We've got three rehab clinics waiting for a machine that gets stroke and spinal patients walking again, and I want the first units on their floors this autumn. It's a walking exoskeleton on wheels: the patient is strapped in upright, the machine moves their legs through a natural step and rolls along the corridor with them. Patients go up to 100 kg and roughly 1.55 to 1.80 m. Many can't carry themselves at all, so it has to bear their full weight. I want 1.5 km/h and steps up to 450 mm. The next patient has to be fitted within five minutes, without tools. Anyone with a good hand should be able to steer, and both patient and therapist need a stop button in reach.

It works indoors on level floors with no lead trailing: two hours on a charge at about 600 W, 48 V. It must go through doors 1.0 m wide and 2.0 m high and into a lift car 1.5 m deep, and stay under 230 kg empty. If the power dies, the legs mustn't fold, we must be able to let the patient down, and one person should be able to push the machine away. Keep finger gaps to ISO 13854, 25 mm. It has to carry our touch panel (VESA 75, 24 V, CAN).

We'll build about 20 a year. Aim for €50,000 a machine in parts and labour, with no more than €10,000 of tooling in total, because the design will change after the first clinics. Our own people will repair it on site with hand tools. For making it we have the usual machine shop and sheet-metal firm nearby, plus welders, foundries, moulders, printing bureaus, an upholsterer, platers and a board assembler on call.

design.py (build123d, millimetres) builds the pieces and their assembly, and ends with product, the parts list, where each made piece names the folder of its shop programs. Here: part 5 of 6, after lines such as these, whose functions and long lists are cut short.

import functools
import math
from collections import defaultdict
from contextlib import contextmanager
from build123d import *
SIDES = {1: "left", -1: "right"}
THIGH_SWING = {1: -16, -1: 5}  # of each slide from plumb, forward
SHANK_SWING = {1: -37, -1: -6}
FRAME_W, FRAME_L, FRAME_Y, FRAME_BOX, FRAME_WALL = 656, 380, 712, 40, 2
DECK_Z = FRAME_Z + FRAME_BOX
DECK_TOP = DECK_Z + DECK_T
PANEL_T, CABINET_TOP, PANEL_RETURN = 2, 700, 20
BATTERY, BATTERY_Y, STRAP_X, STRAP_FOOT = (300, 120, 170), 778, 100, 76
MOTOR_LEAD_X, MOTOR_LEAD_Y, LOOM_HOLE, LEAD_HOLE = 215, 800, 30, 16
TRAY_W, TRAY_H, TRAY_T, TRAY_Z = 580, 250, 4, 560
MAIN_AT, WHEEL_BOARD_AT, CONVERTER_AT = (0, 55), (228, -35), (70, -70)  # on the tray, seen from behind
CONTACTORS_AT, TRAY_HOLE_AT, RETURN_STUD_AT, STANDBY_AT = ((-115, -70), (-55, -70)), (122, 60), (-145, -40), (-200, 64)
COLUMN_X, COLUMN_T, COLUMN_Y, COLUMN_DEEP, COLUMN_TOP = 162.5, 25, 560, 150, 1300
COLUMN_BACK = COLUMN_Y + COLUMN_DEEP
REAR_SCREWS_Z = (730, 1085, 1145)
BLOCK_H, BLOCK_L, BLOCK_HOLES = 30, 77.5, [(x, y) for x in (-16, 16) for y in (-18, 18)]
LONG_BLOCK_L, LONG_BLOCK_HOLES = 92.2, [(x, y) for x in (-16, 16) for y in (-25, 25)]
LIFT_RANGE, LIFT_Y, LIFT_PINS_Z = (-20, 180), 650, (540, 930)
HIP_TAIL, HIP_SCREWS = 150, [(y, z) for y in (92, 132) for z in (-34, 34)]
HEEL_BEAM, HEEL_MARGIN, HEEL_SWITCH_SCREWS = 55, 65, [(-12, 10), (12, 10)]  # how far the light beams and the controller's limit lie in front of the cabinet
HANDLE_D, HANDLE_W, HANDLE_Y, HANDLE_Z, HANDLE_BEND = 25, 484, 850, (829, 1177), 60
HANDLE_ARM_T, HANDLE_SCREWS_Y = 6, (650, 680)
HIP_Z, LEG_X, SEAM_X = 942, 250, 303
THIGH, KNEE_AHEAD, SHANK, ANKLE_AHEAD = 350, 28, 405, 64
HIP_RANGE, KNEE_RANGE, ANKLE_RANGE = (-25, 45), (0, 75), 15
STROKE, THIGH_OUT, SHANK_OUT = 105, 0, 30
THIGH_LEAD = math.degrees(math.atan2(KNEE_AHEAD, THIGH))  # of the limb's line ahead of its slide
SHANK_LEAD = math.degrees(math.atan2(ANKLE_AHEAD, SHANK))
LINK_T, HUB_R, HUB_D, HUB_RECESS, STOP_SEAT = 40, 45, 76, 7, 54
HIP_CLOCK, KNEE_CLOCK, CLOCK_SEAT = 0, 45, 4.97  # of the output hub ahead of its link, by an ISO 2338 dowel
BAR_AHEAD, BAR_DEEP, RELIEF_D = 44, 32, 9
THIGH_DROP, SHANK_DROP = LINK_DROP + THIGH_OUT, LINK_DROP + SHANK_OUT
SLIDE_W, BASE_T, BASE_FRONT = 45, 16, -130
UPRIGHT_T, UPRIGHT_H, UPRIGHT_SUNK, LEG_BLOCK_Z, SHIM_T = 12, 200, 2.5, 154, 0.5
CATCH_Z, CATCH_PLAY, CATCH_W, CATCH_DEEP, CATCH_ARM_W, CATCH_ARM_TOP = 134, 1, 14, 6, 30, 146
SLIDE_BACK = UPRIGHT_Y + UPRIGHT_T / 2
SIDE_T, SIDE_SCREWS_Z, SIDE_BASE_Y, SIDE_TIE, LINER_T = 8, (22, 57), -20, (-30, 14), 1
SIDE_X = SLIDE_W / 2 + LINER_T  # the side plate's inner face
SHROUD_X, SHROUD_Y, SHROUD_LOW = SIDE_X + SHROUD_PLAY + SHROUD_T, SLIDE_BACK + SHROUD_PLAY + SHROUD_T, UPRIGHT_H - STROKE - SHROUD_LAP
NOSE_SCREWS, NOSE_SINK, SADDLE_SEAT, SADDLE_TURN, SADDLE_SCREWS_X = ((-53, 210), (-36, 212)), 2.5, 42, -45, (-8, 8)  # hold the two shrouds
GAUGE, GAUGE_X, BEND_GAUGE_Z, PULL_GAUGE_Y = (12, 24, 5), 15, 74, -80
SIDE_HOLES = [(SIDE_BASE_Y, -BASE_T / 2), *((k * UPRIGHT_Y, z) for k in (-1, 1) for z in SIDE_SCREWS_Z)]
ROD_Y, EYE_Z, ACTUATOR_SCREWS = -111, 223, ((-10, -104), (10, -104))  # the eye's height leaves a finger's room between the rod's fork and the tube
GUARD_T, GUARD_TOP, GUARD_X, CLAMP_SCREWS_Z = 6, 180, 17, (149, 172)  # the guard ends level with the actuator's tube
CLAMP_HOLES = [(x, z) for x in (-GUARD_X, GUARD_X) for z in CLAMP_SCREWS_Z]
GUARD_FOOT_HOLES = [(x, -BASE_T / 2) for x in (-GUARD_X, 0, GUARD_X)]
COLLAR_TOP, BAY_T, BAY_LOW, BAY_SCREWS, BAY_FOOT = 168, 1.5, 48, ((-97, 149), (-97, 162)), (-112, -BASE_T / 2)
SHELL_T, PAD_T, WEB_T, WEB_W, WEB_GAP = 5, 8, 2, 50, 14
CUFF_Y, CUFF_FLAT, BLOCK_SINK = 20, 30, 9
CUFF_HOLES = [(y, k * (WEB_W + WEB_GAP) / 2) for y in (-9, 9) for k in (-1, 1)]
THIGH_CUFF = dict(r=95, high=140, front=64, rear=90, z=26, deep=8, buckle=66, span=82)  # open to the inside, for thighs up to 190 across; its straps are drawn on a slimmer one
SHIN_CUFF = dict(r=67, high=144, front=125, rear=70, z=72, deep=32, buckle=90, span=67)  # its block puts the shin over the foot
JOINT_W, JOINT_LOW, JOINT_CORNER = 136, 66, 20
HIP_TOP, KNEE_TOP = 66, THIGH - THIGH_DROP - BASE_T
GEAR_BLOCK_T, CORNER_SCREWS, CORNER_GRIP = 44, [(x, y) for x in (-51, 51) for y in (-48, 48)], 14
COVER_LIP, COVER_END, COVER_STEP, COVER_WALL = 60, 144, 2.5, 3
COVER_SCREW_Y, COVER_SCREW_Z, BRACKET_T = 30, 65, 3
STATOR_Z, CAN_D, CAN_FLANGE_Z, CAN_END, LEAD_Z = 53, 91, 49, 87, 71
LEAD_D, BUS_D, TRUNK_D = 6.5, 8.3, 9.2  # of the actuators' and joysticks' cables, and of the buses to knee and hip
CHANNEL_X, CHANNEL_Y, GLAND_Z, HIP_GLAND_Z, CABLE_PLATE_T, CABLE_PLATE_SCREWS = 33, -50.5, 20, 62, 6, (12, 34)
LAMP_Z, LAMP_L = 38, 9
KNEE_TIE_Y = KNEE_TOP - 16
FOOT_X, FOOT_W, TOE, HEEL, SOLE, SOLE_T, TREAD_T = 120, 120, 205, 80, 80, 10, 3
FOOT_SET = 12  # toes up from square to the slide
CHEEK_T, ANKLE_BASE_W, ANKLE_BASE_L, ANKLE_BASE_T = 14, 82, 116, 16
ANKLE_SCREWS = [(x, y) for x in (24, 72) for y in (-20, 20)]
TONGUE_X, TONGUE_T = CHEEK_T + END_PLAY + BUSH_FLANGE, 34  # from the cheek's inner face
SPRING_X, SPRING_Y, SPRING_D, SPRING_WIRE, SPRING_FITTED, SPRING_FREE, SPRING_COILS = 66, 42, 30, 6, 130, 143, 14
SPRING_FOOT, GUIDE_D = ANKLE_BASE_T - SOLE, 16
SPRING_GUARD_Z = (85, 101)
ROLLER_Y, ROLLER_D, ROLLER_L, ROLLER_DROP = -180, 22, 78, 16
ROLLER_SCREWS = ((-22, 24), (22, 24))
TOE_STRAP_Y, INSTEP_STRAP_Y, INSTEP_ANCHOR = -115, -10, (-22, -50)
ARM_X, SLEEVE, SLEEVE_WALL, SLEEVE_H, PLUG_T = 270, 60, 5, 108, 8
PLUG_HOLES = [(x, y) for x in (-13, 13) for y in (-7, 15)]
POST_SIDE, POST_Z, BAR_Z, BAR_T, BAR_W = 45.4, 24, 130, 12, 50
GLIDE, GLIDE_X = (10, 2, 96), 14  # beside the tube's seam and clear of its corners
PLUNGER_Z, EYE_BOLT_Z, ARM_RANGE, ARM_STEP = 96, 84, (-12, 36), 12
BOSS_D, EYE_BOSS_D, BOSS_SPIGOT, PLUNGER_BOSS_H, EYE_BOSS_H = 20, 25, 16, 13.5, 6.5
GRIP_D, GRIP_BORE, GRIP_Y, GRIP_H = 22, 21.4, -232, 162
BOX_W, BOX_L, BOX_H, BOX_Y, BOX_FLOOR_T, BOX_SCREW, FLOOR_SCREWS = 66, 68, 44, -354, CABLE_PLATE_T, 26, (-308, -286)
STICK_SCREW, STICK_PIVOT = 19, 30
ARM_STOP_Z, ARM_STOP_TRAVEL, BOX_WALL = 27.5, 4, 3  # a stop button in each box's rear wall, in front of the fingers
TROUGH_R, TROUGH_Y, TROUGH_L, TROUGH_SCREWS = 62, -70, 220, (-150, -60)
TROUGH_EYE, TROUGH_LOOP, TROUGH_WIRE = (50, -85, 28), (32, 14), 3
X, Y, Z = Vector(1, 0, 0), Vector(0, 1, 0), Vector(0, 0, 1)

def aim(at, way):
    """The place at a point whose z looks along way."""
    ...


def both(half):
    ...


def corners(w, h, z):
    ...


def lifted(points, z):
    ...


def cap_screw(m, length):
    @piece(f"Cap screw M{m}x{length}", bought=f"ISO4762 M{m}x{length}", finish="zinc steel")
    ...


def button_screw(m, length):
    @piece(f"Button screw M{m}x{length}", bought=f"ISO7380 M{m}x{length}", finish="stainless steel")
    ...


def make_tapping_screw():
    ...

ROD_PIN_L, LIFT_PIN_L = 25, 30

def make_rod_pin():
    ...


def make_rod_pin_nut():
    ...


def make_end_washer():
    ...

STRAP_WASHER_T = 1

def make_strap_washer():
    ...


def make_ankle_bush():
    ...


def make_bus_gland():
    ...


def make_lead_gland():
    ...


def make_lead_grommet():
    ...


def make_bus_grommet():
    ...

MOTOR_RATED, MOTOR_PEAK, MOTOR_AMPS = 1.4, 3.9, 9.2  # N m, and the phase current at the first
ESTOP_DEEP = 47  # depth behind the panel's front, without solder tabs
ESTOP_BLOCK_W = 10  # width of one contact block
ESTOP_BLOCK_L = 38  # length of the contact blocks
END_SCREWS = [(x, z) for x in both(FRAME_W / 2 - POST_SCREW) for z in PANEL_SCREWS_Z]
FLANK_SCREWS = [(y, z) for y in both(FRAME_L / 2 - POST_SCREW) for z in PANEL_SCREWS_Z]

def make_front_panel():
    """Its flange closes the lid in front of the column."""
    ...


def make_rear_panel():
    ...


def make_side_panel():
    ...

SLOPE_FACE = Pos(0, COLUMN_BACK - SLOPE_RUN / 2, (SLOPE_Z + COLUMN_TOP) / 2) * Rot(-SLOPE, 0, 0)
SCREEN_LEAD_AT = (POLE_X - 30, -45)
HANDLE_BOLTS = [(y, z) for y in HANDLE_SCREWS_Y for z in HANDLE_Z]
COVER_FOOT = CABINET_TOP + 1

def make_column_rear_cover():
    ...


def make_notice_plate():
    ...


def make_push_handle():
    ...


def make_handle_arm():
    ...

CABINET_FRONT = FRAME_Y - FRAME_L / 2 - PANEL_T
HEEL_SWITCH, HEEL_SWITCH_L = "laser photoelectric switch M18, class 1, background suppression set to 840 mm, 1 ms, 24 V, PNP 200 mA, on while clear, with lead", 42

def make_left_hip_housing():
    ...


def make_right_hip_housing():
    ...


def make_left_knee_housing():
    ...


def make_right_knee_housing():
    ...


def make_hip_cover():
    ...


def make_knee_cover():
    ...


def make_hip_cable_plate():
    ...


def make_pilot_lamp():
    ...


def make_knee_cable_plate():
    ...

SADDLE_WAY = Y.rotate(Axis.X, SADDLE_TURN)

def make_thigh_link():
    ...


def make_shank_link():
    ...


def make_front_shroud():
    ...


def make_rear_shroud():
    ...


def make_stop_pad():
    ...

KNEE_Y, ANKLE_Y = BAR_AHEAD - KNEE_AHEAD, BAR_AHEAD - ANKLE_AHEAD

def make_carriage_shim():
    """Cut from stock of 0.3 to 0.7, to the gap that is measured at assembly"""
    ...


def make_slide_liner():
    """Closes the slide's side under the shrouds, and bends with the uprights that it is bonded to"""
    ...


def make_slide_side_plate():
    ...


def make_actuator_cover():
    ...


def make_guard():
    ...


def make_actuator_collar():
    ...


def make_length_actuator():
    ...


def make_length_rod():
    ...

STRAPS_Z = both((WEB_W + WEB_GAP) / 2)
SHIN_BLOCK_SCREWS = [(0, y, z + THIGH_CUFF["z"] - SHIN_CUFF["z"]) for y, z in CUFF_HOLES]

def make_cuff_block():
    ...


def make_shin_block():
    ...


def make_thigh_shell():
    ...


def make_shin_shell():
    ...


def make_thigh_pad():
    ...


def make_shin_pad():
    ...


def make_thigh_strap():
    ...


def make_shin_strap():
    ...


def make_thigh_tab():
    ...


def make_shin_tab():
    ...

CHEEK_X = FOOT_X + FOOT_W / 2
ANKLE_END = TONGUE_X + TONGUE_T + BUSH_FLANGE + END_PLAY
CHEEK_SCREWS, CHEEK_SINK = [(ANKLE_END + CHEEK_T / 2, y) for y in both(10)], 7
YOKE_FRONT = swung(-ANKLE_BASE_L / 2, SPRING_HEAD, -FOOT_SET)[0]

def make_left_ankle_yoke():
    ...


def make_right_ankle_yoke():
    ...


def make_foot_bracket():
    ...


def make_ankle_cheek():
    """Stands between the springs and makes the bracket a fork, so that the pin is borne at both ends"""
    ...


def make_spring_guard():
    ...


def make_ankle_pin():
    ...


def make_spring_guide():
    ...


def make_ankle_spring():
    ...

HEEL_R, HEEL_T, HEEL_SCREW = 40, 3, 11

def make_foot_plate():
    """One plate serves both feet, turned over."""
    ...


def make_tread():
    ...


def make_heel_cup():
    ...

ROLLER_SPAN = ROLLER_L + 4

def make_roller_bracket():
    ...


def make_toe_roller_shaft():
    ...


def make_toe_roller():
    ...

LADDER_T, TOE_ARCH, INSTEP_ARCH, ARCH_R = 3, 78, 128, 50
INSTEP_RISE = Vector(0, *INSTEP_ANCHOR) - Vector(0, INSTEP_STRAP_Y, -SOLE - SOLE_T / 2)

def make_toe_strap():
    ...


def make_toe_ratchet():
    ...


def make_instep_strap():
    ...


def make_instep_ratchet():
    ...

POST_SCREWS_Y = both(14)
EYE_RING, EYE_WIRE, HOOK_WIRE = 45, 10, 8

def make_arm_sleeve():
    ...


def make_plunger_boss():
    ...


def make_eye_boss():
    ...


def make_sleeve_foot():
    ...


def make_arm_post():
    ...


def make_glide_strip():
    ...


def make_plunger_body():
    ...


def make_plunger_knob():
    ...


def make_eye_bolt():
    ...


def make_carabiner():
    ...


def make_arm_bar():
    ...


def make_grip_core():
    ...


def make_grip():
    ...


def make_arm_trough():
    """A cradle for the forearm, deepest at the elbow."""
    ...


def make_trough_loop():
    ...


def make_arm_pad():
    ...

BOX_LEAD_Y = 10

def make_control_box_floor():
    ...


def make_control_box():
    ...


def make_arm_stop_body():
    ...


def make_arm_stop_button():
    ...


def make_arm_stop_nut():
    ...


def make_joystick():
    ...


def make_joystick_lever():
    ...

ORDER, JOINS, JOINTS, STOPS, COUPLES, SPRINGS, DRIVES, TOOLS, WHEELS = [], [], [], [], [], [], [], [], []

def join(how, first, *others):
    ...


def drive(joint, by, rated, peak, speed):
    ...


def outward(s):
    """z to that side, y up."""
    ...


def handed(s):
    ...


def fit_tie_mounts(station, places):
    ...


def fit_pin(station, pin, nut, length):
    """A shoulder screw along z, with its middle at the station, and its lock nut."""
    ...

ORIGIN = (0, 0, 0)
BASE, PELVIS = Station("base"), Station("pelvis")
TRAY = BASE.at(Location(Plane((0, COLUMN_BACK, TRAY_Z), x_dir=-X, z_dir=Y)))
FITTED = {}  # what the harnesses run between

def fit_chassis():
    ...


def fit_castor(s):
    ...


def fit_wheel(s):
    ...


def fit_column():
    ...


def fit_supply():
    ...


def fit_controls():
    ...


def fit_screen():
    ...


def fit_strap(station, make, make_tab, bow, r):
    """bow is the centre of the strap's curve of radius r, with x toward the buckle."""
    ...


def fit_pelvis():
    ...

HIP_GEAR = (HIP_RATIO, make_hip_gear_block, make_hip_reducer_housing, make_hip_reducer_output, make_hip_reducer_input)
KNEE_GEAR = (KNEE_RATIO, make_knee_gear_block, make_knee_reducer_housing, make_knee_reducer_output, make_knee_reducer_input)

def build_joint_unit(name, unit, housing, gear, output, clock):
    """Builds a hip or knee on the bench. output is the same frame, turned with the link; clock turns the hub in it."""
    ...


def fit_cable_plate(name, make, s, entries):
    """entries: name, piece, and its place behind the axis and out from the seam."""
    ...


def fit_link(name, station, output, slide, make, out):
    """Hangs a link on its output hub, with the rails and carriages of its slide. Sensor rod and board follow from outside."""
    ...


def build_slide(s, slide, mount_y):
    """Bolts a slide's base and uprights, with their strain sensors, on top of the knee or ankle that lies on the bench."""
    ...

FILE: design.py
def close_slide(s, name, slide, upper, out):
    """Shims and screws the slide to its carriages, and fits liners, shrouds, actuator, guard, covers and side plates."""
    slide.put_all(make_carriage_shim, [Pos(0, y, LEG_BLOCK_Z) for y in both(BAR_DEEP / 2 + BLOCK_H + SHIM_T / 2)], X * -s, 50)
    for k in SIDES:
        slide.screws(cap_screw, 5, 12, [(x, k * (SLIDE_BACK - 5.5), LEG_BLOCK_Z + z) for x, z in LONG_BLOCK_HOLES], Y * -k, 12 + out)
    for k in SIDES:
        join("glue", slide.put(make_slide_liner, Pos(k * (SIDE_X - LINER_T / 2), 0, 0), [X * k, -Y * 200]), *FITTED[slide.body]["uprights"])
    shut = slide.on(upper.body).at(Pos(0, 0, out))
    shut.put(make_rear_shroud, come=[Y * 5, -Z * 85, Y * 60])
    upper.screws(button_screw, 4, 12, [X * x + SADDLE_WAY * HUB_R for x in SADDLE_SCREWS_X], -SADDLE_WAY)
    shut.put(make_front_shroud, come=-Y, travel=120)
    for k in SIDES:
        shut.screws(button_screw, 4, 12, [(k * (SHROUD_X - NOSE_SINK), y, z) for y, z in NOSE_SCREWS], X * -k)
    eye = shut.at(Pos(0, ROD_Y, EYE_Z))
    with slide.group(f"{name} actuator", -Y, 90):
        actuator = slide.step([slide.place(make_length_actuator, Pos(0, ROD_Y, 0)), eye.place(make_length_rod)])
        slide.put(make_actuator_collar, Pos(0, ROD_Y, 0), Z, 80 + out)
    slide.screws(cap_screw, 5, 20, lifted(ACTUATOR_SCREWS, 6 - BASE_T), Z)
    fit_pin(eye.at(outward(s)), make_rod_pin, make_rod_pin_nut, ROD_PIN_L)
    slide.put(make_guard, Pos(0, BASE_FRONT, 0), -Y)
    slide.screws(button_screw, 5, 12, [(x, BASE_FRONT - GUARD_T, z) for x, z in CLAMP_HOLES + GUARD_FOOT_HOLES], Y)
    for k in SIDES:
        slide.put(make_actuator_cover, Pos(k * (SLIDE_W + BAY_T) / 2, 0, 0), X * k, 15)
        slide.screws(button_screw, 4, 8, [(k * (SLIDE_W / 2 + BAY_T), y, z) for y, z in (*BAY_SCREWS, BAY_FOOT)], X * -k)
        with slide.group(f"{name} {SIDES[k]} plate", X * k, 15):
            slide.put(make_slide_side_plate, Pos(k * (SIDE_X + SIDE_T / 2), 0, 0))
            slide.screws(cap_screw, 8, 8, [(k * SIDE_X, 0, CATCH_Z)], X * k)
        slide.screws(button_screw, 5, 20, [(k * (SIDE_X + SIDE_T), y, z) for y, z in SIDE_HOLES], X * -k)
    FITTED[slide.body]["tie"], = fit_tie_mounts(slide, [Pos(s * (SIDE_X + SIDE_T), *SIDE_TIE) * Rot(0, 90 * s, 0)])
    slide.joint(name, "slide", upper, (0, 0, LEG_BLOCK_Z), -Z, range=(-out, STROKE - out))
    drive(name, actuator, 3500, 3500, 2.5)
    FITTED[name] = (actuator[0], slide)


def build_foot(s, ankle, foot):
    """ankle is on the shank's slide, in the leg's middle plane; foot is in the middle of the foot."""
    side, cheek = SIDES[s], foot.at(handed(s) * Pos(FOOT_W / 2, 0, 0))
    pin = cheek.at(outward(1))
    yoke = ankle.put(make_left_ankle_yoke if s > 0 else make_right_ankle_yoke)
    for z, way in ((TONGUE_X, -Z), (TONGUE_X + TONGUE_T, Z)):
        join("press", yoke, pin.on(ankle.body).put(make_ankle_bush, aim(Z * z, way), way, 15))
    seats = [Vector(SPRING_X, y, SPRING_FOOT) for y in both(SPRING_Y)]
    join("glue", yoke, *cheek.on(ankle.body).put_all(make_spring_guide, [aim(p + Z * SPRING_FITTED, -Z) for p in seats], -Z, 15))
    with foot.group(f"{side} foot bracket", -Z, 110):
        bracket = cheek.put(make_foot_bracket)
        join("glue", bracket, *cheek.put_all(make_spring_guide, [Pos(p) for p in seats], Z, 15))
        pads = cheek.put_all(make_stop_pad, [Pos(TONGUE_X + TONGUE_T / 2, y, SPRING_FOOT) for y in both(34)], Z, 15)
        join("glue", bracket, *pads)
        for spring, p in zip(cheek.put_all(make_ankle_spring, [Pos(p) for p in seats], Z, 50), seats):
            SPRINGS.append({"copy": spring, "from": [foot.body, cheek.point(p)], "to": [ankle.body, cheek.point(p + Z * SPRING_FITTED)]})
    pivot = pin.put(make_ankle_pin, come=-Z, travel=70)
    join("press", bracket, pivot)
    cheek.put(make_ankle_cheek, come=X)
    cheek.screws(cap_screw, 6, 20, lifted(CHEEK_SCREWS, CHEEK_SINK - SOLE), Z)
    pin.put(make_end_washer, Pos(0, 0, ANKLE_END + CHEEK_T), Z, 30)
    join("glue", pivot, *pin.screws(button_screw, 8, 16, [(0, 0, ANKLE_END + CHEEK_T + 2)], -Z))
    shield = ankle.at(Pos(s * (CHEEK_X + SPRING_X - LEG_X), YOKE_FRONT, 0))
    shield.put(make_spring_guard, come=-Y)
    shield.screws(button_screw, 5, 10, [(0, -PANEL_T, z) for z in SPRING_GUARD_Z], Y)
    sole = foot.at(Pos(0, 0, -SOLE - SOLE_T / 2))
    plate = sole.put(make_foot_plate, Rot(0, 90 - 90 * s, 0), -Z)
    cheek.screws(button_screw, 6, 25, lifted(ANKLE_SCREWS, -SOLE - SOLE_T), Z)
    toe = sole.at(Pos(0, ROLLER_Y, -SOLE_T / 2))
    toe.put(make_roller_bracket, come=-Z)
    toe.screws(button_screw, 5, 10, lifted(ROLLER_SCREWS, -PANEL_T), Z)
    shaft = toe.at(aim((0, 0, -ROLLER_DROP), X))
    roller = shaft.on(f"{side} toe roller")
    toe.step([shaft.place(make_toe_roller_shaft), roller.place(make_toe_roller)], -Z)
    for k in SIDES:
        shaft.screws(button_screw, 5, 10, [Z * k * (ROLLER_SPAN / 2 + PANEL_T)], Z * -k)
    join("glue", plate, sole.put(make_tread, Pos(0, 0, SOLE_T / 2), Z, 10))
    sole.put(make_heel_cup, Pos(0, HEEL, 0), Y)
    sole.screws(button_screw, 5, 10, [(x, HEEL + HEEL_T, 0) for x in both(HEEL_SCREW)], -Y)
    lean = Rot(Z.get_angle(INSTEP_RISE), 0, 0)
    for place, strap, ratchet, arch, anchor, way in (
            (Pos(0, TOE_STRAP_Y, 0), make_toe_strap, make_toe_ratchet, TOE_ARCH, (FOOT_W / 2 + LADDER_T, 0, 0), -X),
            (Pos(0, INSTEP_STRAP_Y, 0) * lean, make_instep_strap, make_instep_ratchet, INSTEP_ARCH, (FOOT_W / 2 - LADDER_T, 0, INSTEP_RISE.length), X)):
        binding = sole.at(place * handed(s))
        binding.step([binding.place(strap), binding.place(ratchet, Pos(0, 0, arch + 5))], Z, 90)
        for end, into in ((Vector(-FOOT_W / 2 - LADDER_T, 0, 0), X), (Vector(anchor), way)):
            binding.put(make_strap_washer, aim(end, -into), -into, 10)
            binding.screws(button_screw, 5, 12, [end - into * STRAP_WASHER_T], into)
    foot.joint(f"{side} ankle", "hinge", ankle, ORIGIN, X, range=both(ANKLE_RANGE))
    roller.joint(roller.body, "hinge", foot, ORIGIN, Z)
    STOPS.extend({"joint": f"{side} ankle", "at": at, "between": [pad, yoke]} for at, pad in zip(both(s * ANKLE_RANGE), pads))
    TOOLS.append({"on": plate, "at": foot.point(ORIGIN), "payload_kg": PATIENT_KG * (0.5 - THIGH_SHARE)})


def fit_cuff(s, slide, cuff, spacer, shell, pad, strap, tab):
    face = slide.at(Pos(-s * (SIDE_X + SIDE_T + cuff["deep"]), CUFF_Y, cuff["z"]))
    inner, upright = face.at(Rot(0, 90 - 90 * s, 0)), face.at(handed(s))
    upright.put(spacer, come=-X, travel=10)
    if cuff is SHIN_CUFF:
        upright.screws(cap_screw, 6, cuff["deep"] + SIDE_T - 1 - BLOCK_SINK, [(BLOCK_SINK, y, z) for _, y, z in SHIN_BLOCK_SCREWS], X)
    with inner.group(f"{slide.body} cuff", -X, 10):
        cup = inner.put(shell)
        join("glue", cup, inner.put(pad, come=Z, travel=cuff["high"] + 10))
        for k, z in enumerate(STRAPS_Z, 1):
            with inner.group(f"{slide.body} strap {k}", Z * math.copysign(1, z), 80):
                fit_strap(inner.at(Pos(0, 0, z)), strap, tab, Pos(-cuff["r"], -CUFF_FLAT / 2) * Rot(0, 0, -cuff["buckle"]), cuff["r"])
    inner.screws(button_screw, 6, 20, [(-SHELL_T, y, z) for y, z in CUFF_HOLES], X)
    return {"on": cup, "at": inner.point(-cuff["r"], 0, 0)}


def fit_leg(s):
    side = SIDES[s]
    hip, knee = f"{side} hip", f"{side} knee"
    seam = Pos(s * (SEAM_X - LEG_X), 0, 0) * outward(s)
    pelvis = PELVIS.at(Pos(s * LEG_X, 0, HIP_Z))
    thigh = pelvis.on(f"{side} thigh").at(Rot(-THIGH_SWING[s], 0, 0))
    thigh_slide = thigh.on(f"{side} thigh slide").at(Pos(0, -BAR_AHEAD, -THIGH_DROP))
    knee_axis = thigh.on(thigh_slide.body).at(Pos(0, -KNEE_AHEAD, -THIGH))
    shin = knee_axis.on(f"{side} shank").at(Rot(THIGH_SWING[s] - SHANK_SWING[s], 0, 0))
    shin_slide = shin.on(f"{side} shank slide").at(Pos(0, -BAR_AHEAD, -SHANK_DROP))
    ankle = shin.on(shin_slide.body).at(Pos(0, -ANKLE_AHEAD, -SHANK))
    foot = ankle.on(f"{side} foot").at(Rot(-FOOT_SET, 0, 0) * Pos(s * (FOOT_X - LEG_X), 0, 0))

    with pelvis.group(f"{hip} unit", X * s, 60):
        build_joint_unit(hip, pelvis.at(seam), make_left_hip_housing if s > 0 else make_right_hip_housing, HIP_GEAR, thigh.at(seam), handed(s) * Rot(0, 0, -s * HIP_CLOCK))
        fit_cable_plate(hip, make_hip_cable_plate, s, (("stick", make_lead_grommet, -CHANNEL_X, GLAND_Z), ("in", make_bus_grommet, CHANNEL_X, GLAND_Z),
                                                       ("out", make_bus_gland, CHANNEL_X, HIP_GLAND_Z), ("lamp", make_pilot_lamp, -CHANNEL_X, LAMP_Z)))
    pelvis.at(seam).screws(cap_screw, 8, 40, [(s * x, y, -9) for x, y in HIP_SCREWS], -Z)
    fit_link(hip, thigh, thigh.at(seam), thigh_slide, make_thigh_link, THIGH_OUT)
    with thigh.group(f"{knee} unit", -Z, 190):
        build_joint_unit(knee, knee_axis.at(seam), make_left_knee_housing if s > 0 else make_right_knee_housing, KNEE_GEAR, shin.at(seam), handed(s) * Rot(0, 0, -s * KNEE_CLOCK))
        fit_cable_plate(knee, make_knee_cable_plate, s, (("out", make_lead_gland, -CHANNEL_X, GLAND_Z), ("in", make_bus_gland, CHANNEL_X, GLAND_Z)))
        FITTED[knee]["tie"], = fit_tie_mounts(knee_axis.at(seam), [Pos(0, KNEE_TIE_Y, GEAR_BLOCK_T)])
        build_slide(s, thigh_slide, KNEE_Y)
    close_slide(s, f"{side} thigh length", thigh_slide, thigh, THIGH_OUT)
    fit_link(knee, shin, shin.at(seam), shin_slide, make_shank_link, SHANK_OUT)
    with shin.group(f"{side} foot unit", -Z, 190):
        build_foot(s, ankle, foot)
        build_slide(s, shin_slide, ANKLE_Y)
    close_slide(s, f"{side} shank length", shin_slide, shin, SHANK_OUT)

    flexion = THIGH_SWING[s] + THIGH_LEAD
    bend = flexion - SHANK_SWING[s] - SHANK_LEAD
    # The hip has its full extension with the knee straight, and the knee its full bend with the thigh forward: see guarded()
    thigh.joint(hip, "hinge", PELVIS, ORIGIN, -X, range=[round(end - flexion, 1) for end in HIP_RANGE], after={knee: round(-bend, 1)})
    shin.joint(knee, "hinge", thigh_slide, ORIGIN, X, range=[round(end - bend, 1) for end in KNEE_RANGE], after={hip: round(10 - flexion, 1)})
    STANCE[hip], STANCE[knee] = flexion, bend

def fit_armrest(s):
    side, top = SIDES[s], PELVIS.at(Pos(s * ARM_X, 0, HIP_Z + HIP_TOP))
    sleeve, rest = top.at(handed(s)), top.on(f"{side} armrest")
    with top.group(f"{side} sleeve", Z, 20):
        join("weld", sleeve.put(make_arm_sleeve), top.put(make_sleeve_foot, come=-Z), sleeve.put(make_plunger_boss, aim((SLEEVE / 2, 0, PLUNGER_Z), X), X),
             sleeve.put(make_eye_boss, aim((-SLEEVE / 2, 0, EYE_BOLT_Z), -X), -X))
    top.screws(button_screw, 6, 20, lifted(PLUG_HOLES, PLUG_T), -Z)
    with rest.group(f"{side} arm post", Z, 90):
        post = rest.put(make_arm_post, handed(s))
        for turn in range(0, 360, 90):
            join("glue", post, *rest.at(Rot(0, 0, turn)).put_all(make_glide_strip, [Pos(x, POST_SIDE / 2, POST_Z) for x in both(GLIDE_X)], Y, 10))
    anchor = sleeve.at(Pos(-SLEEVE / 2 - EYE_BOSS_H, 0, EYE_BOLT_Z))
    eye, hook = anchor.step([anchor.place(make_eye_bolt, Rot(0, -90, 0)), anchor.place(make_carabiner, Pos(-EYE_RING / 2 - 0.2, 0, EYE_WIRE + 0.4 + (HOOK_WIRE - EYE_RING) / 2))], -X, 20)
    join("linked", eye, hook)
    latch = sleeve.at(aim((SLEEVE / 2 + PLUNGER_BOSS_H, 0, PLUNGER_Z), X))
    knob = latch.on(f"{side} plunger")
    body, pin = latch.step([latch.place(make_plunger_body), knob.place(make_plunger_knob)], Z, 20)
    bar = rest.at(Pos(0, 0, BAR_Z))
    box = bar.at(Pos(0, BOX_Y, 0))
    stick = box.on(f"{side} joystick").at(Pos(0, 0, BOX_H + STICK_PIVOT))
    bar.put(make_arm_bar, come=Z)
    bar.screws(cap_screw, 8, 16, [(0, y, BAR_T - 8.2) for y in POST_SCREWS_Y], -Z)
    cradle = bar.at(Pos(0, TROUGH_Y, BAR_T))
    trough = cradle.put(make_arm_trough, come=Z)
    join("glue", trough, cradle.put(make_arm_pad, come=Z, travel=70))
    join("snap", cradle.put(make_trough_loop, Pos(-s * TROUGH_EYE[0], *TROUGH_EYE[1:]), -Z, 10), trough)
    bar.put_all(make_tapping_screw, [aim((x, y, 4), -Z) for x in both(14) for y in TROUGH_SCREWS], -Z, 20)
    core = bar.put(make_grip_core, Pos(0, GRIP_Y, BAR_T), Z)
    bar.screws(cap_screw, 8, 30, [(0, GRIP_Y, 0)], Z)
    join("press", core, bar.put(make_grip, Pos(0, GRIP_Y, BAR_T), Z, GRIP_H))
    bar.screws(button_screw, 5, 12, [(0, GRIP_Y, BAR_T + GRIP_H)], -Z)
    box.put(make_control_box_floor, come=-Z)
    bar.screws(cap_screw, 5, 12, [(0, y, -BOX_FLOOR_T) for y in FLOOR_SCREWS], Z)
    outlet = box.at(Pos(0, BOX_LEAD_Y, 0))
    FITTED["joystick outlet", s] = (outlet.put(make_lead_grommet, come=Z, travel=15), outlet)
    button = box.at(Pos(0, BOX_L / 2, ARM_STOP_Z) * Rot(-90, 0, 0))
    head = button.on(f"{side} arm stop")
    with box.group(f"{side} control box", Z):
        box.put(make_control_box)
        contacts, mushroom = button.step([button.place(make_arm_stop_body), head.place(make_arm_stop_button)], Z, 20)
        button.put(make_arm_stop_nut, aim(-Z * BOX_WALL, -Z), [-Z * 14, Y * 45])
    box.put_all(make_tapping_screw, [aim(p, -Z) for p in corners(2 * BOX_SCREW, 2 * BOX_SCREW, -BOX_FLOOR_T)], -Z, 20)
    joystick, lever = box.step([box.place(make_joystick, Pos(0, 0, BOX_H)), stick.place(make_joystick_lever)], Z)
    box.put_all(make_tapping_screw, [Pos(p) for p in corners(2 * STICK_SCREW, 2 * STICK_SCREW, BOX_H + 4)], Z, 20)
    knob.joint(knob.body, "slide", PELVIS, ORIGIN, Z, range=(0, 6), holds_by=[body, pin])
    rest.joint(rest.body, "slide", PELVIS, ORIGIN, Z, range=ARM_RANGE, after={knob.body: 6}, holds_by=[pin, post])
    stick.joint(stick.body, "ball", rest, ORIGIN, Z, range=both(16), holds_by=[joystick, lever])
    STOPS.extend({"joint": rest.body, "at": at, "between": [post, eye]} for at in ARM_RANGE)
    head.joint(head.body, "slide", rest, ORIGIN, -Z, range=(0, ARM_STOP_TRAVEL), holds_by=[contacts, mushroom])
    FITTED["joystick", s], FITTED["arm stop", s] = (joystick, box), (contacts, button)


def fit_covers():
    for s in SIDES:
        for name, cover in (("hip", make_hip_cover), ("knee", make_knee_cover)):
            unit = FITTED[f"{SIDES[s]} {name}"]["unit"]
            unit.put(cover, come=Z, travel=COVER_END - GEAR_BLOCK_T)
            for k in SIDES:
                unit.screws(button_screw, 3, 6, [(k * (JOINT_W / 2 - COVER_STEP), y, COVER_SCREW_Z) for y in both(COVER_SCREW_Y)], X * -k)
        thigh = fit_cuff(s, FITTED[f"{SIDES[s]} thigh length"][1], THIGH_CUFF, make_cuff_block, make_thigh_shell, make_thigh_pad, make_thigh_strap, make_thigh_tab)
        TOOLS.append({**thigh, "payload_kg": PATIENT_KG * THIGH_SHARE})
        fit_cuff(s, FITTED[f"{SIDES[s]} shank length"][1], SHIN_CUFF, make_shin_block, make_shin_shell, make_shin_pad, make_shin_strap, make_shin_tab)
        cabinet = BASE.at(Pos(0, FRAME_Y, 0) * handed(s))
        cabinet.put(make_side_panel, Pos(FRAME_W / 2, 0, DECK_Z), X)
        cabinet.screws(button_screw, 5, 10, [(FRAME_W / 2 + PANEL_T, y, z) for y, z in FLANK_SCREWS], -X)
        cabinet.put(make_front_panel if s > 0 else make_rear_panel, Pos(0, -FRAME_L / 2, DECK_Z), -Y)
        cabinet.screws(button_screw, 5, 10, [(x, -FRAME_L / 2 - PANEL_T, z) for x, z in END_SCREWS], Y)
    outside = COLUMN_BACK + PANEL_T
    notice = [(COLUMN_X, z) for z in REAR_SCREWS_Z[1:]]
    BASE.put(make_column_rear_cover, Pos(0, COLUMN_BACK, COVER_FOOT), Y, 10)
    BASE.screws(button_screw, 4, 8, [(x, outside, z) for x in both(COLUMN_X) for z in REAR_SCREWS_Z if (x, z) not in notice], -Y)
    BASE.put(make_notice_plate, Pos(COLUMN_X, outside, REAR_SCREWS_Z[1]), Y)
    BASE.screws(button_screw, 4, 12, [(x, outside + PANEL_T, z) for x, z in notice], -Y)
    flank = COLUMN_X + COLUMN_T / 2
    with BASE.group("push handle", Y, 90):
        join("weld", BASE.put(make_push_handle, Pos(0, HANDLE_Y, HANDLE_Z[0])),
             *BASE.put_all(make_handle_arm, [Pos(x, HANDLE_Y, z) for x in both(flank + HANDLE_ARM_T / 2) for z in HANDLE_Z], -Y))
    for s in SIDES:
        BASE.screws(button_screw, 6, 20, [(s * (flank + HANDLE_ARM_T), y, z) for y, z in HANDLE_BOLTS], X * -s)


# The legs bear the patient's whole weight: each thigh lies in its cuff, and all the rest stands on the foot plates
PATIENT_KG, THIGH_SHARE = 100, 0.1
STANCE = {}
fit_chassis()
fit_supply()
fit_column()
for hand in SIDES:
    fit_castor(hand)
    fit_wheel(hand)
fit_controls()
fit_screen()
fit_pelvis()
for hand in SIDES:
    fit_leg(hand)
for hand in SIDES:
    fit_armrest(hand)
WIRED_AFTER = ORDER[-1]["put"][-1]
fit_covers()


# ======================================================================== Wiring
# 48 V, 30 A   fused battery, main switch, contactors K1 and K2 in series, main board J1, back by the return stud; a 15 A fuse to each leg (J12, J13), 10 A to each wheel (J14, J15).
#              Hip and knee together take 16 A at rated torque and full speed, in the stance half of a stride; the controller holds a leg to 14 A over a stride, and to 25 A at its peak
# Precharge    K1 closes on no load; the 1.3 mF of the bus fill from the link (J22) through a 1 A fuse, a relay and 100 ohms, at 0.55 A or less; after 0.6 s K2 closes on under 1 V
# 24 V, 10 A   converter behind the main switch, main board J2; a 4 A fuse to each bus (J3 to J6) and to the lift, 1 A to the screen (J9), the stop loop (J8) and the standby battery (J16)
# 12, 5, 3.3 V made from 24 V on each board, for gate drivers, Hall sensors and logic
# Hip, knee and wheel motors, 9.2 A, 26 for a second   each on its own servo board: phases J4, Hall sensors J5, brake J6. Two phase currents are measured both ways, and 27 A trips the bridge.
#                                   J8 and J9 carry the 48 V, J1 and J2 the 24 V, CAN and the release line; each rail has its own return
# Link and rotor angles             one absolute sensor on the servo board, over the sensor rod's magnet; the Hall sensors count 60 steps in a turn of the rotor
# Thigh and shank actuators, 1.5 A  ports B and A of the knee's board, one at a time; joystick and pilot lamp on port A of the hip's board
# Limb forces                       two strain sensors on each slide share its actuator's port; the controller stops the leg at 30 N m or 300 N off what the stride and the fitting ask
# Lift actuator, 2.9 A              a MOSFET bridge on the main board, J10; its potentiometer J11. The lowering button (J17) runs it down from the standby battery, with all else off
# Stop buttons                      two channels through both buttons on the column (J8), both on the armrests (J18, J20) and the relay of the heel switches (J19, J21).
#                                   Each feeds one contactor's coil (J7) and one of two switches in the 24 V of buses and lift. Either channel stops every drive, and the brakes close.
# Release switch, 2.5 A             J17; while it is held, it puts the standby battery on the release line of the legs or of the wheels, which opens their brakes with all else off

HARNESSES = []
LEG_AMPS, WHEEL_AMPS = 14, 8
POWER, BUS = (("+48V", "red"), ("GND", "black")), (("FREE", "violet", 1.3), ("GND", "grey", 3), ("+24V", "orange", 3), ("CANH", "white", 0.1), ("CANL", "blue", 0.1))
BUS_CABLE = {"kind": "2x2.5+5x0.5 robot cable with a twisted pair", "d": BUS_D}
BUS_CORES = [*((net, f"{colour} 2.5 mm2", LEG_AMPS) for net, colour in POWER), *((net, f"{colour} 0.5 mm2", amps) for net, colour, amps in BUS)]
PORT = (("{}_M1", "red", 1.5), ("{}_M2", "blue", 1.5), ("+3V3", "brown", 0.1), ("{}_S1", "yellow", 0.1), ("{}_S2", "green", 0.1), ("GND", "black", 0.1), ("{}_S3", "white", 0.1), ("GND", "black", 0.1))
STOP_LOOP = (("STOP_A_IN", "orange", 0.2), ("STOP_A_OUT", "pink", 0.2), ("STOP_B_IN", "grey", 0.2), ("STOP_B_OUT", "violet", 0.2))
STOP_CHAIN = {"left": ["COLUMN_A", "LEFT_A", "COLUMN_B", "LEFT_B"], "right": ["LEFT_A", "RIGHT_A", "LEFT_B", "RIGHT_B"]}
HEEL_CHAIN = {"left": ["LOOP", "LEFT_CLEAR", "GND"], "right": ["LEFT_CLEAR", "HEELS_CLEAR", "GND"]}  # the left switch's output feeds the right one
TRUNK_CABLE, HEEL_CABLE = {"kind": "2x2.5+5x0.5+4x0.25 robot cable with a twisted pair", "d": TRUNK_D}, {"kind": "3x0.25 robot cable", "d": 4}
ACTUATOR_PINS, JOYSTICK_PINS, STOP_PINS, GAUGE_PINS = (1, 2, 3, 4, 6), (3, 4, 5, 6), (9, 10, 11, 12), {"bend": (3, 5, 6), "pull": (3, 7, 6)}
PHASES = (("U", "yellow"), ("V", "green"), ("W", "blue"))
HALLS = (("+5V", "red"), ("HALL_U", "yellow"), ("HALL_V", "green"), ("HALL_W", "blue"), ("GND", "black"))
MAIN = FITTED["main board"]


def harness(name, ends, holds, runs, wires=(), cables=()):
    HARNESSES.append({"name": name.capitalize(), "after": WIRED_AFTER, "ends": ends, "holds": holds, "runs": runs, "wires": list(wires), "cables": list(cables)})


def plug(board, ref):
    return {"board": board[0], "ref": ref, "keyed": "by its length and label", "fitted_in_place": True}


def terminal(fitted, by, at, out, row=None, **more):
    name, station = fitted
    return {"on": name, "by": by, "at": station.point(at), "out": station.way(out), **({} if row is None else {"row": station.way(row)}), **more}


def stripped(fitted, at, along):
    name, station = fitted
    return {"on": name, "by": "strip", "at": station.point(at), "along": station.way(along)}


def tied(mount, d):
    name, station = mount
    return {"tie": name, "at": station.point(0, 0, 8.2 + d / 2), "along": station.way(Y)}


def gripped(fitting, z):
    name, station = fitting
    return {"by": name, "at": station.point(0, 0, z), "along": station.way(Z)}


def breakout(station, at, along):
    return {"at": station.point(at), "along": station.way(along)}


def led(station, *points, s=1):
    return [station.point(s * x, y, z) for x, y, z in points]


def covered(cover, *via):
    return {"via": list(via), "cover": cover}


def bus_wires(a, b, amps=LEG_AMPS, fused=""):
    """Seven wires between two ends, each a cable's stripped end or a (power, bus) pair of plugs; fused names the main board's output at a."""
    def pins(end):
        groups = [(end, POWER + BUS)] if isinstance(end, str) else zip(end, (POWER, BUS))
        return [f"{name}.{k + 1}" for name, nets in groups for k in range(len(nets))]
    kinds = [(net, f"AWG14 {colour} PTFE", amps) for net, colour in POWER] + [(net, f"AWG20 {colour} PTFE", load) for net, colour, load in BUS]
    source = {"+48V": f"+48V_{fused}", "+24V": f"+24V_{fused}", "FREE": f"FREE_{fused[1:]}"} if fused else {}
    return [[f"{source[net]}>{net}" if net in source else net, start, end, size, load] for (net, size, load), start, end in zip(kinds, pins(a), pins(b))]


def pair(name):
    return (f"{name} power", f"{name} bus")


def bus_plugs(name, board, power, bus):
    return dict(zip(pair(name), (plug(board, f"J{power}"), plug(board, f"J{bus}"))))


def fork(hold, name, lengths):
    return [[hold, length, end] for end, length in zip(pair(name), lengths)]


def cable(kind, a, b, cores):
    return {**kind, "from": a, "to": b, "cores": [[net, str(pin), str(pin), colour, amps] for pin, (net, colour, amps) in enumerate(cores, 1)]}


def motor_wires(phases, halls, brake, first=(1, 1, 1)):
    return ([[net, f"phases.{k + 1}", f"{phases}.{first[0] + k}", f"AWG16 {colour} PTFE", MOTOR_AMPS] for k, (net, colour) in enumerate(PHASES)],
            [[net, f"halls.{k + 1}", f"{halls}.{first[1] + k}", f"AWG26 {colour} PTFE", 0.1] for k, (net, colour) in enumerate(HALLS)],
            [[net, f"release.{k + 1}", f"{brake}.{first[2] + k}", f"AWG24 {colour} PTFE", 0.7] for k, (net, colour) in enumerate((("COIL", "red"), ("BRAKE", "black")))])


def wire_supply():
    battery = ("Battery-1", BASE.at(Pos(BATTERY[0] / 2 + 4, BATTERY_Y, DECK_TOP + BATTERY[2] - 30)))
    converter = ("Converter-1", TRAY.at(Pos(*CONVERTER_AT, TRAY_T)))
    k1, k2 = ((f"Contactor-{k}", TRAY.at(Pos(*at, TRAY_T))) for k, at in enumerate(CONTACTORS_AT, 1))
    stud = lambda contactor, x, out, z=0: terminal(contactor, "ring M4", (x, 0, 46 + z), out, Z)
    star = lambda k, out: terminal(("Return stud-1", TRAY.at(Pos(*RETURN_STUD_AT, TRAY_T))), "ring M5", (0, 0, 24 + k), out, Z)
    fanned = (-Y).rotate(Axis.Z, -45)
    harness("supply",  # XT60 and XT30 plugs have minus on pin 1 and plus on pin 2
            {"battery": terminal(battery, "XT60", (0, 14, 0), X, Y), "switch": terminal(FITTED["switch"], "ferrule", (0, 0, -47), -Z, Y, pitch=14), "k1": stud(k1, -10, -Y),
             "tap": stud(k1, -10, fanned, 1), "converter": terminal(converter, "ferrule", (-50, -28, 16), -X, Y, pitch=8),
             "battery return": star(0, -Y), "converter return": star(1, fanned)},
            {"a": breakout(BASE, (215, 815, 420), Z), "b": breakout(TRAY, (-140, -112, 75), X), "c": tied(FITTED["tray ties"][2], 7)},
            [["battery", 65, "a"], ["switch", 100, "a"], ["a", 95, "b"], ["b", 45, "k1"], ["b", 48, "tap"], ["b", 85, "battery return"], ["b", 90, "converter return"],
             ["b", 140, TRAY.point(-80, -114, 40), "c", 45, "converter"]],
            [["BATTERY", "battery.2", "switch.1", "AWG12 red silicone", 30], ["SWITCHED", "switch.2", "k1.1", "AWG12 red silicone", 30],
             ["SWITCHED", "tap.1", "converter.1", "AWG12 red silicone", 6], ["GND", "battery.1", "battery return.1", "AWG12 black silicone", 30],
             ["GND", "converter.2", "converter return.1", "AWG12 black silicone", 6]])
    harness("drive feed", {"k2": stud(k2, 10, Y), "return": star(2, X), "main": plug(MAIN, "J1")}, {"tie": tied(FITTED["tray ties"][3], 5), "a": breakout(TRAY, (-18, -20, 62), Y)},
            [["return", 53, "tie", 115, TRAY.point(-26, -42, 26), "a"], ["k2", 55, "a"], ["a", 42, "main"]],
            [["+48V", "k2.1", "main.2", "AWG12 red silicone", 26], ["GND", "return.1", "main.1", "AWG12 black silicone", 26]])
    harness("contactor link", {"k1": stud(k1, 10, Y), "k2": stud(k2, -10, Y)}, {}, [["k1", 70, TRAY.point(-85, -38, 52), "k2"]], [["LINK", "k1.1", "k2.1", "AWG12 red silicone", 26]])
    harness("precharge", {"k2": stud(k2, -10, -fanned, 1), "main": plug(MAIN, "J22")}, {}, [["k2", 100, TRAY.point(-50, -35, 62), TRAY.point(-72, -4, 66), "main"]], [["LINK", "k2.1", "main.1", "AWG12 red silicone", 0.6]])
    harness("coils", {"main": plug(MAIN, "J7"), "k1": terminal(k1, "lead", (0, 20, 22), Y, X), "k2": terminal(k2, "lead", (0, 20, 22), Y, X)}, {"a": breakout(TRAY, (-62, -16, 34), -Y)},
            [["main", 35, "a"], ["a", 70, "k1"], ["a", 40, "k2"]],
            [[net, f"main.{k + 1}", f"k{k // 2 + 1}.{k % 2 + 1}", f"AWG22 {('red', 'black')[k % 2]}", 0.2] for k, net in enumerate(("STOP_A", "K1", "STOP_B", "K2"))])
    harness("logic supply", {"converter": terminal(converter, "ferrule", (-35, 36, 16), Y, X, pitch=8), "main": plug(MAIN, "J2")}, {}, [["converter", 75, TRAY.point(24, -8, 48), "main"]],
            [["+24V", "converter.1", "main.1", "AWG16 orange silicone", 9], ["GND", "converter.2", "main.2", "AWG16 black silicone", 9]])
    harness("standby", {"battery": terminal(("Standby battery-1", TRAY.at(Pos(*STANDBY_AT, TRAY_T))), "ferrule", (50, 3, 24), X, Y, pitch=6), "main": plug(MAIN, "J16")}, {},
            [["battery", 70, TRAY.point(-112, 72, 48), "main"]],
            [[net, f"battery.{k}", f"main.{k}", f"AWG20 {colour}", amps] for k, (net, colour, amps) in enumerate((("+24V_C", "orange", 0.5), ("GND", "black", 2.5), ("STANDBY", "red", 2.5)), 1)])
    harness("charging", {"battery": terminal(battery, "XT30", (0, -14, 0), X, Y), "socket": terminal(FITTED["charge"], "solder", (0, 0, -47), -Z, X, pitch=7)}, {},
            [["battery", 125, BASE.point(195, 790, 355), "socket"]],
            [["CHARGE", "battery.2", "socket.1", "AWG16 red silicone", 5], ["CHARGE_RETURN", "battery.1", "socket.2", "AWG16 black silicone", 5]])


def wire_wheel(s):
    side, board, k = SIDES[s], FITTED["wheel board", s], int(s < 0)
    harness(f"{side} wheel bus", bus_plugs("main", MAIN, 14 + k, 5 + k) | bus_plugs("wheel", board, 8 + k, 1 + k), {"tie": tied(FITTED["tray ties"][k], 7)},
            [covered("twisted", *run) for run in fork("tie", "main", ((85, 90), (95, 70))[k]) + fork("tie", "wheel", (90, 100))], bus_wires(pair("main"), pair("wheel"), WHEEL_AMPS, f"{side[0].upper()}W"))
    harness(f"{side} wheel motor", {"phases": plug(board, "J4"), "halls": plug(board, "J5"), "release": plug(board, "J6"), "motor": terminal(FITTED["gearmotor", s], "lead", (52, 0, -167), X, Z)},
            {"a": breakout(board[1], (0, 80, 32), Y), "tie": tied(FITTED["deck ties"][k], 7)},
            [["phases", 45, "a"], ["halls", 50, "a"], ["release", 50, "a"],
             covered("sleeve", "a", 245, *led(BASE, (290, 785, 330), (296, 800, 280), s=s), "tie", 285,
                     *led(BASE, (MOTOR_LEAD_X, MOTOR_LEAD_Y, DECK_Z), (205, 812, 170), (140, 830, 115), s=s), "motor")],
            sum(motor_wires("motor", "motor", "motor", (1, 4, 9)), []))


def wire_column():
    slope, pole = BASE.at(SLOPE_FACE), FITTED["pole"]
    ends = {"loop": plug(MAIN, "J8"), "data": plug(MAIN, "J9"), "drive": plug(MAIN, "J10"), "height": plug(MAIN, "J11"), "free": plug(MAIN, "J17"),
            **{name: terminal(FITTED[name], "ferrule", (0, 0, -47), -Z, Y, pitch=10) for name in ("release", "lowering")},
            "lift": terminal(("Lift actuator-1", BASE), "lead", (-72, LIFT_Y, LIFT_PINS_Z[0] + 45), -X, Z),
            "screen": terminal(("Touchscreen-1", FITTED["screen"]), "M8 4", (-70, 0, -50), Y, X, fitted_in_place=True)}
    ends |= {f"{side} {end}": terminal(FITTED["stop", s], "ferrule", (0, k * ESTOP_BLOCK_L / 2, 8 - ESTOP_DEEP), Y * k, X, pitch=ESTOP_BLOCK_W)
             for s, side in SIDES.items() for k, end in ((1, "in"), (-1, "out"))}
    holds = {f"tie {k}": tied(mount, 8) for k, mount in enumerate(FITTED["column ties"])}
    holds |= {"a": breakout(TRAY, (*TRAY_HOLE_AT, 30), -Z), "b": breakout(BASE, (-128, 682, 660), Z), "c": breakout(BASE, (-120, 672, 1160), X + Z),
              "pole": {"tie": "Screen pole-1", "at": pole.point(-HANDLE_D / 2 - 3, 0, 110), "along": pole.way(Z)}}
    link = {name: ends.pop(name) for name in ("left out", "right out")}
    harness("column", ends, holds,
            [["loop", 105, "a"], ["free", 85, "a"], ["data", 160, TRAY.point(107, 58, 94), "a"], ["drive", 95, "a"], ["height", 45, "a"], ["a", 85, TRAY.point(*TRAY_HOLE_AT, 0), "b"], ["lift", 115, "b"],
             covered("sleeve", "b", 65, "tie 2", 190, "tie 1", 230, "tie 0", 55, "c"), ["c", 65, "right in"], ["c", 245, BASE.point(40, 680, 1172), "left in"], ["c", 185, BASE.point(-50, 610, 1165), "release"],
             ["c", 170, BASE.point(-50, 640, 1145), "lowering"], ["c", 405, BASE.point(-40, 620, 1190), *[slope.point(*SCREEN_LEAD_AT, z) for z in (-16, 0, 16)], "pole", 230, "screen"]],
            [["LOOP", "loop.1", "right in.1", "AWG24 red", 0.2], ["COLUMN_A", "loop.2", "left in.1", "AWG24 yellow", 0.2],
             ["LOOP", "loop.3", "right in.2", "AWG24 red", 0.2], ["COLUMN_B", "loop.4", "left in.2", "AWG24 white", 0.2],
             ["LIFT_UP", "drive.1", "lift.1", "AWG18 red", 3], ["LIFT_DOWN", "drive.3", "lift.2", "AWG18 black", 3],
             ["STANDBY", "free.4", "lowering.1", "AWG20 red", 2], ["LOWER", "free.5", "lowering.2", "AWG20 blue", 2],
             *[[net, f"free.{k}", f"release.{k}", f"AWG20 {colour}", 2.5] for k, (net, colour) in enumerate((("FREE_L", "violet"), ("STANDBY", "red"), ("FREE_W", "grey")), 1)],
             *[[net, f"height.{k}", f"lift.{k + 2}", f"AWG24 {colour}", 0.1] for k, (net, colour) in enumerate((("+3V3", "brown"), ("HEIGHT", "green"), ("GND", "blue")), 1)]],
            [{"kind": "4x0.34 cable, twisted in pairs", "d": 5, "from": "data", "to": "screen",  # the M8 plug to CiA 303-1: 1 supply, 2 CAN high, 3 ground, 4 CAN low
              "cores": [["+24V_S", "1", "1", "brown", 0.5], ["CANH", "3", "2", "white", 0.1], ["GND", "2", "3", "blue", 0.5], ["CANL", "4", "4", "black", 0.1]]}])
    harness("stop link", link, {}, [["left out", 225, slope.point(0, -30, -70), "right out"]],
            [[f"BETWEEN_{k}", f"left out.{k}", f"right out.{k}", f"AWG24 {colour}", 0.2] for k, colour in ((1, "yellow"), (2, "white"))])


def bus_sockets(name, joint, s, behind):
    k = int(s * behind < 0)
    return bus_plugs(name, joint["board"], 8 + k, 1 + k)


def channel_head(joint, s):
    """Where a bus parts for its two plugs, over the gear block's rear channel."""
    return breakout(joint["unit"], (s * CHANNEL_X, -48, 72), Z)


def up_channel(joint, s):
    return led(joint["unit"], (CHANNEL_X, -57, 36), (CHANNEL_X, -54, 52), s=s)


def wire_hose():
    ends, runs, wires, cables = {}, [], [], []
    holds = {"foot": gripped(FITTED["hose foot"], 10), "head": gripped(FITTED["hose head"], 10)}
    holds |= {f"beam {k}": tied(mount, TRUNK_D + HEEL_CABLE["d"] * (k < 2)) for k, mount in enumerate(FITTED["beam ties"])}
    runs.append(covered("conduit 38", "foot", 560, *led(BASE, (218, 783, 785), (280, 755, 812), (355, 690, 815), (368, 612, 848), (315, 578, 884)), "head"))
    over = {1: [255, *led(PELVIS, (208, 560, 975), (222, 503, 1006), (234, 445, 960))],
            -1: [200, *led(PELVIS, (200, 562, 972), (200, 522, 1008), (170, 500, 1006)), "beam 0", 155, "beam 1", 155, "beam 2", 170, *led(PELVIS, (-222, 480, 998), (-234, 440, 955))]}
    to_heel = {1: ["beam 0", 155, *led(PELVIS, (85, 485, 1012), (105, 465, 990))], -1: ["beam 1", 170, *led(PELVIS, (-70, 482, 1010), (-115, 466, 985))]}
    for s, side in SIDES.items():
        hip, k = FITTED[f"{side} hip"], int(s < 0)
        main, low, high, head, board, heel = (f"{side} {name}" for name in ("main", "low", "high", "channel", "hip", "heel"))
        ends |= {**bus_plugs(main, MAIN, 12 + k, 3 + k), low: {"by": "strip", **breakout(MAIN[1], (-104 + 42 * k, 50 - 14 * k, 58 + 14 * k), -X)},
                 high: stripped(hip["in"], (0, 0, -7), Z), **bus_sockets(board, hip, s, 1), f"{main} stop": plug(MAIN, f"J{18 + 2 * k}"), f"{board} stop": plug(hip["board"], "J10"),
                 f"{main} heel": plug(MAIN, f"J{19 + 2 * k}"), heel: terminal(FITTED["heel switch", s], "lead", (0, 0, HEEL_SWITCH_L), Z, X)}
        holds |= {f"{side} arm {n}": tied(mount, TRUNK_D) for n, mount in enumerate(FITTED["arm ties", s])} | {f"{side} entry": gripped(hip["in"], -1), head: channel_head(hip, s)}
        runs += [*fork(low, main, ((42, 70), (60, 85))[k]), [low, 85, f"{main} stop"], [low, (170, 210)[k], BASE.point(175, 783, 640), "foot"],
                 [f"{main} heel", (245, 265)[k], BASE.point(110, 775 + 8 * k, 626), BASE.point(185, 783, 632), "foot"], [*to_heel[s], heel],
                 ["head", *over[s], f"{side} arm 1", 172, f"{side} arm 0", 305,
                  *led(PELVIS, (238, 195, 915), (268, 160, 876), (310, 100, 842), (322, 48, 838), s=s), f"{side} entry", 6, high],
                 [high, 60, *up_channel(hip, s), head], *fork(head, board, (37, 55)), [head, 75, f"{board} stop"]]
        wires += bus_wires(pair(main), low, fused=f"{side[0].upper()}L") + bus_wires(high, pair(board))
        for pin, (source, (net, colour, amps)) in enumerate(zip(STOP_CHAIN[side], STOP_LOOP), 1):
            core, size = len(BUS_CORES) + pin, f"AWG24 {colour} PTFE"
            wires += [[f"{source}>{net}", f"{main} stop.{pin}", f"{low}.{core}", size, amps], [net, f"{high}.{core}", f"{board} stop.{pin}", size, amps]]
        cables += [cable(TRUNK_CABLE, low, high, [*BUS_CORES, *((net, f"{colour} 0.25 mm2", amps) for net, colour, amps in STOP_LOOP)]),
                   cable(HEEL_CABLE, f"{main} heel", heel, [(net, colour, 0.1) for net, colour in zip(HEEL_CHAIN[side], ("brown", "black", "blue"))])]
    harness("leg buses", ends, holds, runs, wires, cables)


def wire_joint(name):
    joint = FITTED[name]
    unit, board, top = joint["unit"], joint["board"], CAN_END - 3
    leads = (joint["leads"], unit)
    plugs = (("phases", "phases", "J4", terminal(leads, "lead", (0, 37.6, top), Y, X), 0, 33),
             ("Hall sensors", "halls", "J5", terminal(leads, "lead", (11, 36, top - 4), Y, X), 20, 60),
             ("brake", "release", "J6", terminal((joint["brake"], unit), "lead", (-13, 35.8, CAN_END + 21), Y, X), -18, 45))
    for (what, end, ref, lead, x, length), wires in zip(plugs, motor_wires("lead", "lead", "lead")):
        harness(f"{name} {what}", {end: plug(board, ref), "lead": lead}, {}, [["lead", length, unit.point(x, 50, 104), end]], wires)


def wire_port(name, joint, port, units, far, strip_end, holds, outer, inner, lamp_way=()):
    """A round cable to a port of a joint's board. At its far end it parts for the units, each with its terminal and its pins of the port. A hip's pilot lamp shares the plug."""
    pins = sorted({pin for _, own in units.values() for pin in own})
    cores = {pin: (net.format(port), colour, amps) for pin, (net, colour, amps) in enumerate(PORT + STOP_LOOP, 1) if pin in pins}
    wire = lambda pin, cut, end: [cores[pin][0], f"{cut}.{pins.index(pin) + 1}", end, f"AWG24 {cores[pin][1]} PTFE", cores[pin][2]]
    ends = {**{unit: end for unit, (end, _) in units.items()}, "far": far, "strip": strip_end, "port": plug(joint["board"], "J3" if port == "A" else "J7")}
    runs = [*outer, ["strip", *inner, "port"]]
    wires = [wire(pin, "strip", f"port.{pin}") for pin in pins] + [wire(pin, "far", f"{unit}.{k}") for unit, (_, own) in units.items() for k, pin in enumerate(own, 1)]
    if lamp_way:
        ends["lamp"] = terminal(joint["lamp"], "lead", (0, 0, -LAMP_L), -Z, X)
        runs.append(["lamp", *lamp_way, "port"])
        wires += [[net.format(port), f"lamp.{k}", f"port.{k}", f"AWG26 {colour} PTFE", 0.02] for k, (net, colour, _) in enumerate(PORT[:2], 1)]
    harness(name, ends, holds, runs, wires, [cable({"kind": f"{len(cores)}x0.22 robot cable", "d": LEAD_D}, "far", "strip", cores.values())])


def wire_slide(name, s, actuator, joint, port, strip_end, hold, way, inner):
    """A slide's actuator and two strain sensors are spliced to one cable, at the tie on its outer plate."""
    slide = actuator[1]
    fitted = FITTED[slide.body]
    units = {"actuator": (terminal(actuator, "lead", (s * 19, ROD_Y + 20, 12), X * s, Z), ACTUATOR_PINS),
             **{gauge: (terminal(fitted[gauge], "lead", (0, -GAUGE[1] / 2, GAUGE[2] / 2), -Y, X), pins) for gauge, pins in GAUGE_PINS.items()}}
    tails = [["far", 55, "actuator"], ["far", 80, *led(slide, (40, -74, 28), (24, -66, 42), s=s), "bend"], ["far", 90, *led(slide, (40, -80, -4), (28, -102, -19), s=s), "pull"]]
    splice = {"by": "splice", "body": slide.body, **breakout(fitted["tie"][1], (0, -22, 8.2 + LEAD_D / 2), Y)}
    wire_port(name, joint, port, units, splice, strip_end, {"plate": tied(fitted["tie"], LEAD_D), "knee": hold},
              [*[covered("sleeve", *tail) for tail in tails], ["far", 22, "plate", *way, "strip"]], inner)


KNEE_LOOP = {1: ((100, 150, 85), (185, 0, 112), (190, -125, 100), (115, -192, 58), (40, -155, 26)),
             -1: ((75, 150, 85), (105, 0, 135), (70, -135, 150), (45, -220, 90), (34, -160, 28))}


def wire_leg(s):
    side = SIDES[s]
    hip, knee = FITTED[f"{side} hip"], FITTED[f"{side} knee"]
    thigh, shank, stick = FITTED[f"{side} thigh length"], FITTED[f"{side} shank length"], FITTED["joystick", s]
    harness(f"{side} knee bus",
            {**bus_sockets("hip", hip, s, -1), "high": stripped(hip["out"], (0, 0, 4), Z), "low": stripped(knee["in"], (0, 0, 4), Z), **bus_sockets("knee", knee, s, 1)},
            {"top": gripped(hip["out"], 16), "bottom": gripped(knee["in"], 19), "across": breakout(hip["unit"], (s * -14, -53, 74), Vector(-s, 0, 1).normalized()), "channel": channel_head(knee, s)},
            [*fork("across", "hip", (45, 55)), ["across", 65, *led(hip["unit"], (16, -54, 64), s=s), "high"], ["high", 12, "top"],
             covered("conduit 10", "top", 720, *led(knee["unit"], *KNEE_LOOP[s], s=s), "bottom"),
             ["bottom", 15, "low"], ["low", 70, *up_channel(knee, s), "channel"], *fork("channel", "knee", (37, 55))],
            bus_wires(pair("hip"), "high") + bus_wires("low", pair("knee")), [cable(BUS_CABLE, "high", "low", BUS_CORES)])
    to_port = lambda joint, length: [length, *led(joint["unit"], (4 - CHANNEL_X, -56, 36), (6 - CHANNEL_X, -55, 54), (-20, -46, 72), (-4, -50, 100), s=s)]
    wire_slide(f"{side} shank actuator", s, shank, knee, "A", stripped(knee["out"], (0, 0, 4), Z), gripped(knee["out"], 16),
               [425, *led(shank[1], (50, 40, 8), (64, 105, 50), (68, 70, 125), s=s), "knee", 12], to_port(knee, 135))
    wire_slide(f"{side} thigh actuator", s, thigh, knee, "B", stripped(knee["tie"], (0, -13, 8.2 + LEAD_D / 2), Y), tied(knee["tie"], LEAD_D),
               [145, *led(thigh[1], (54, 6, 20), (88, 18, 22), s=s), knee["tie"][1].point(0, 24, 8.2 + LEAD_D / 2), "knee", 13], [88, *led(knee["unit"], (-12, 50, 64), (-30, 52, 100))])
    controls = {"stick": (terminal(stick, "lead", (0, -BOX_LEAD_Y, BOX_H - 20), -Z, X), JOYSTICK_PINS), "stop": (terminal(FITTED["arm stop", s], "lead", (8, 0, -11), X, Y), STOP_PINS)}
    wire_port(f"{side} joystick", hip, "A", controls, {"by": "strip", "body": stick[1].body, **breakout(FITTED["joystick outlet", s][1], (0, 0, 14), Z)}, stripped(hip["stick"], (0, 0, -7), Z),
              {"box": gripped(FITTED["joystick outlet", s], -3), "hip": gripped(hip["stick"], -1)},
              [["stick", 27, "far"], ["stop", 36, stick[1].point(13, 20, 20), "far"], ["far", 17, "box"], covered("spiral", "box", 530, *led(PELVIS, (276, -338, 1050), (292, -295, 940), (308, -215, 868), (318, -130, 840), (323, -55, 835), s=s), "hip"),
               ["hip", 6, "strip"]], to_port(hip, 130), [115, *led(hip["unit"], (-CHANNEL_X - 2, -55, 50), (-26, -42, 74), (-2, -46, 100), s=s)])


wire_supply()
wire_column()
wire_hose()
for hand in SIDES:
    wire_wheel(hand)
    wire_joint(f"{SIDES[hand]} hip")
    wire_joint(f"{SIDES[hand]} knee")
    wire_leg(hand)


# ======================================================================== At work

GAIT = [(20, 4), (13, 12), (3, 8), (-7, 6), (-14, 18), (2, 52), (22, 58), (26, 26)]  # hip and knee through one stride
FITTING = 30  # on each thigh and shank, for a taller patient
LOADED_REACH = 225  # of a loaded ankle from the hip, front and back: half a 450 mm step
HEEL_SWEEP = math.hypot(HEEL + 2 * HEEL_T, SOLE + SOLE_T + 2)


def ahead(hip, knee, thigh=THIGH + FITTING, shank=SHANK + FITTING):
    """How far the ankle stands in front of the hip."""
    return math.hypot(thigh, KNEE_AHEAD) * math.sin(math.radians(hip)) + math.hypot(shank, ANKLE_AHEAD) * math.sin(math.radians(hip - knee))


def guarded(hip, knee, *lengths):
    """The controller's limit, for the leg lengths as set: it straightens the knee, and then brings the thigh forward, until the heel keeps its distance from the cabinet."""
    while -ahead(hip, knee, *lengths) > CABINET_FRONT - HEEL_SWEEP - HEEL_MARGIN:
        hip, knee = (hip, max(knee - 0.5, KNEE_RANGE[0])) if knee > KNEE_RANGE[0] else (hip + 0.5, knee)
    return hip, knee
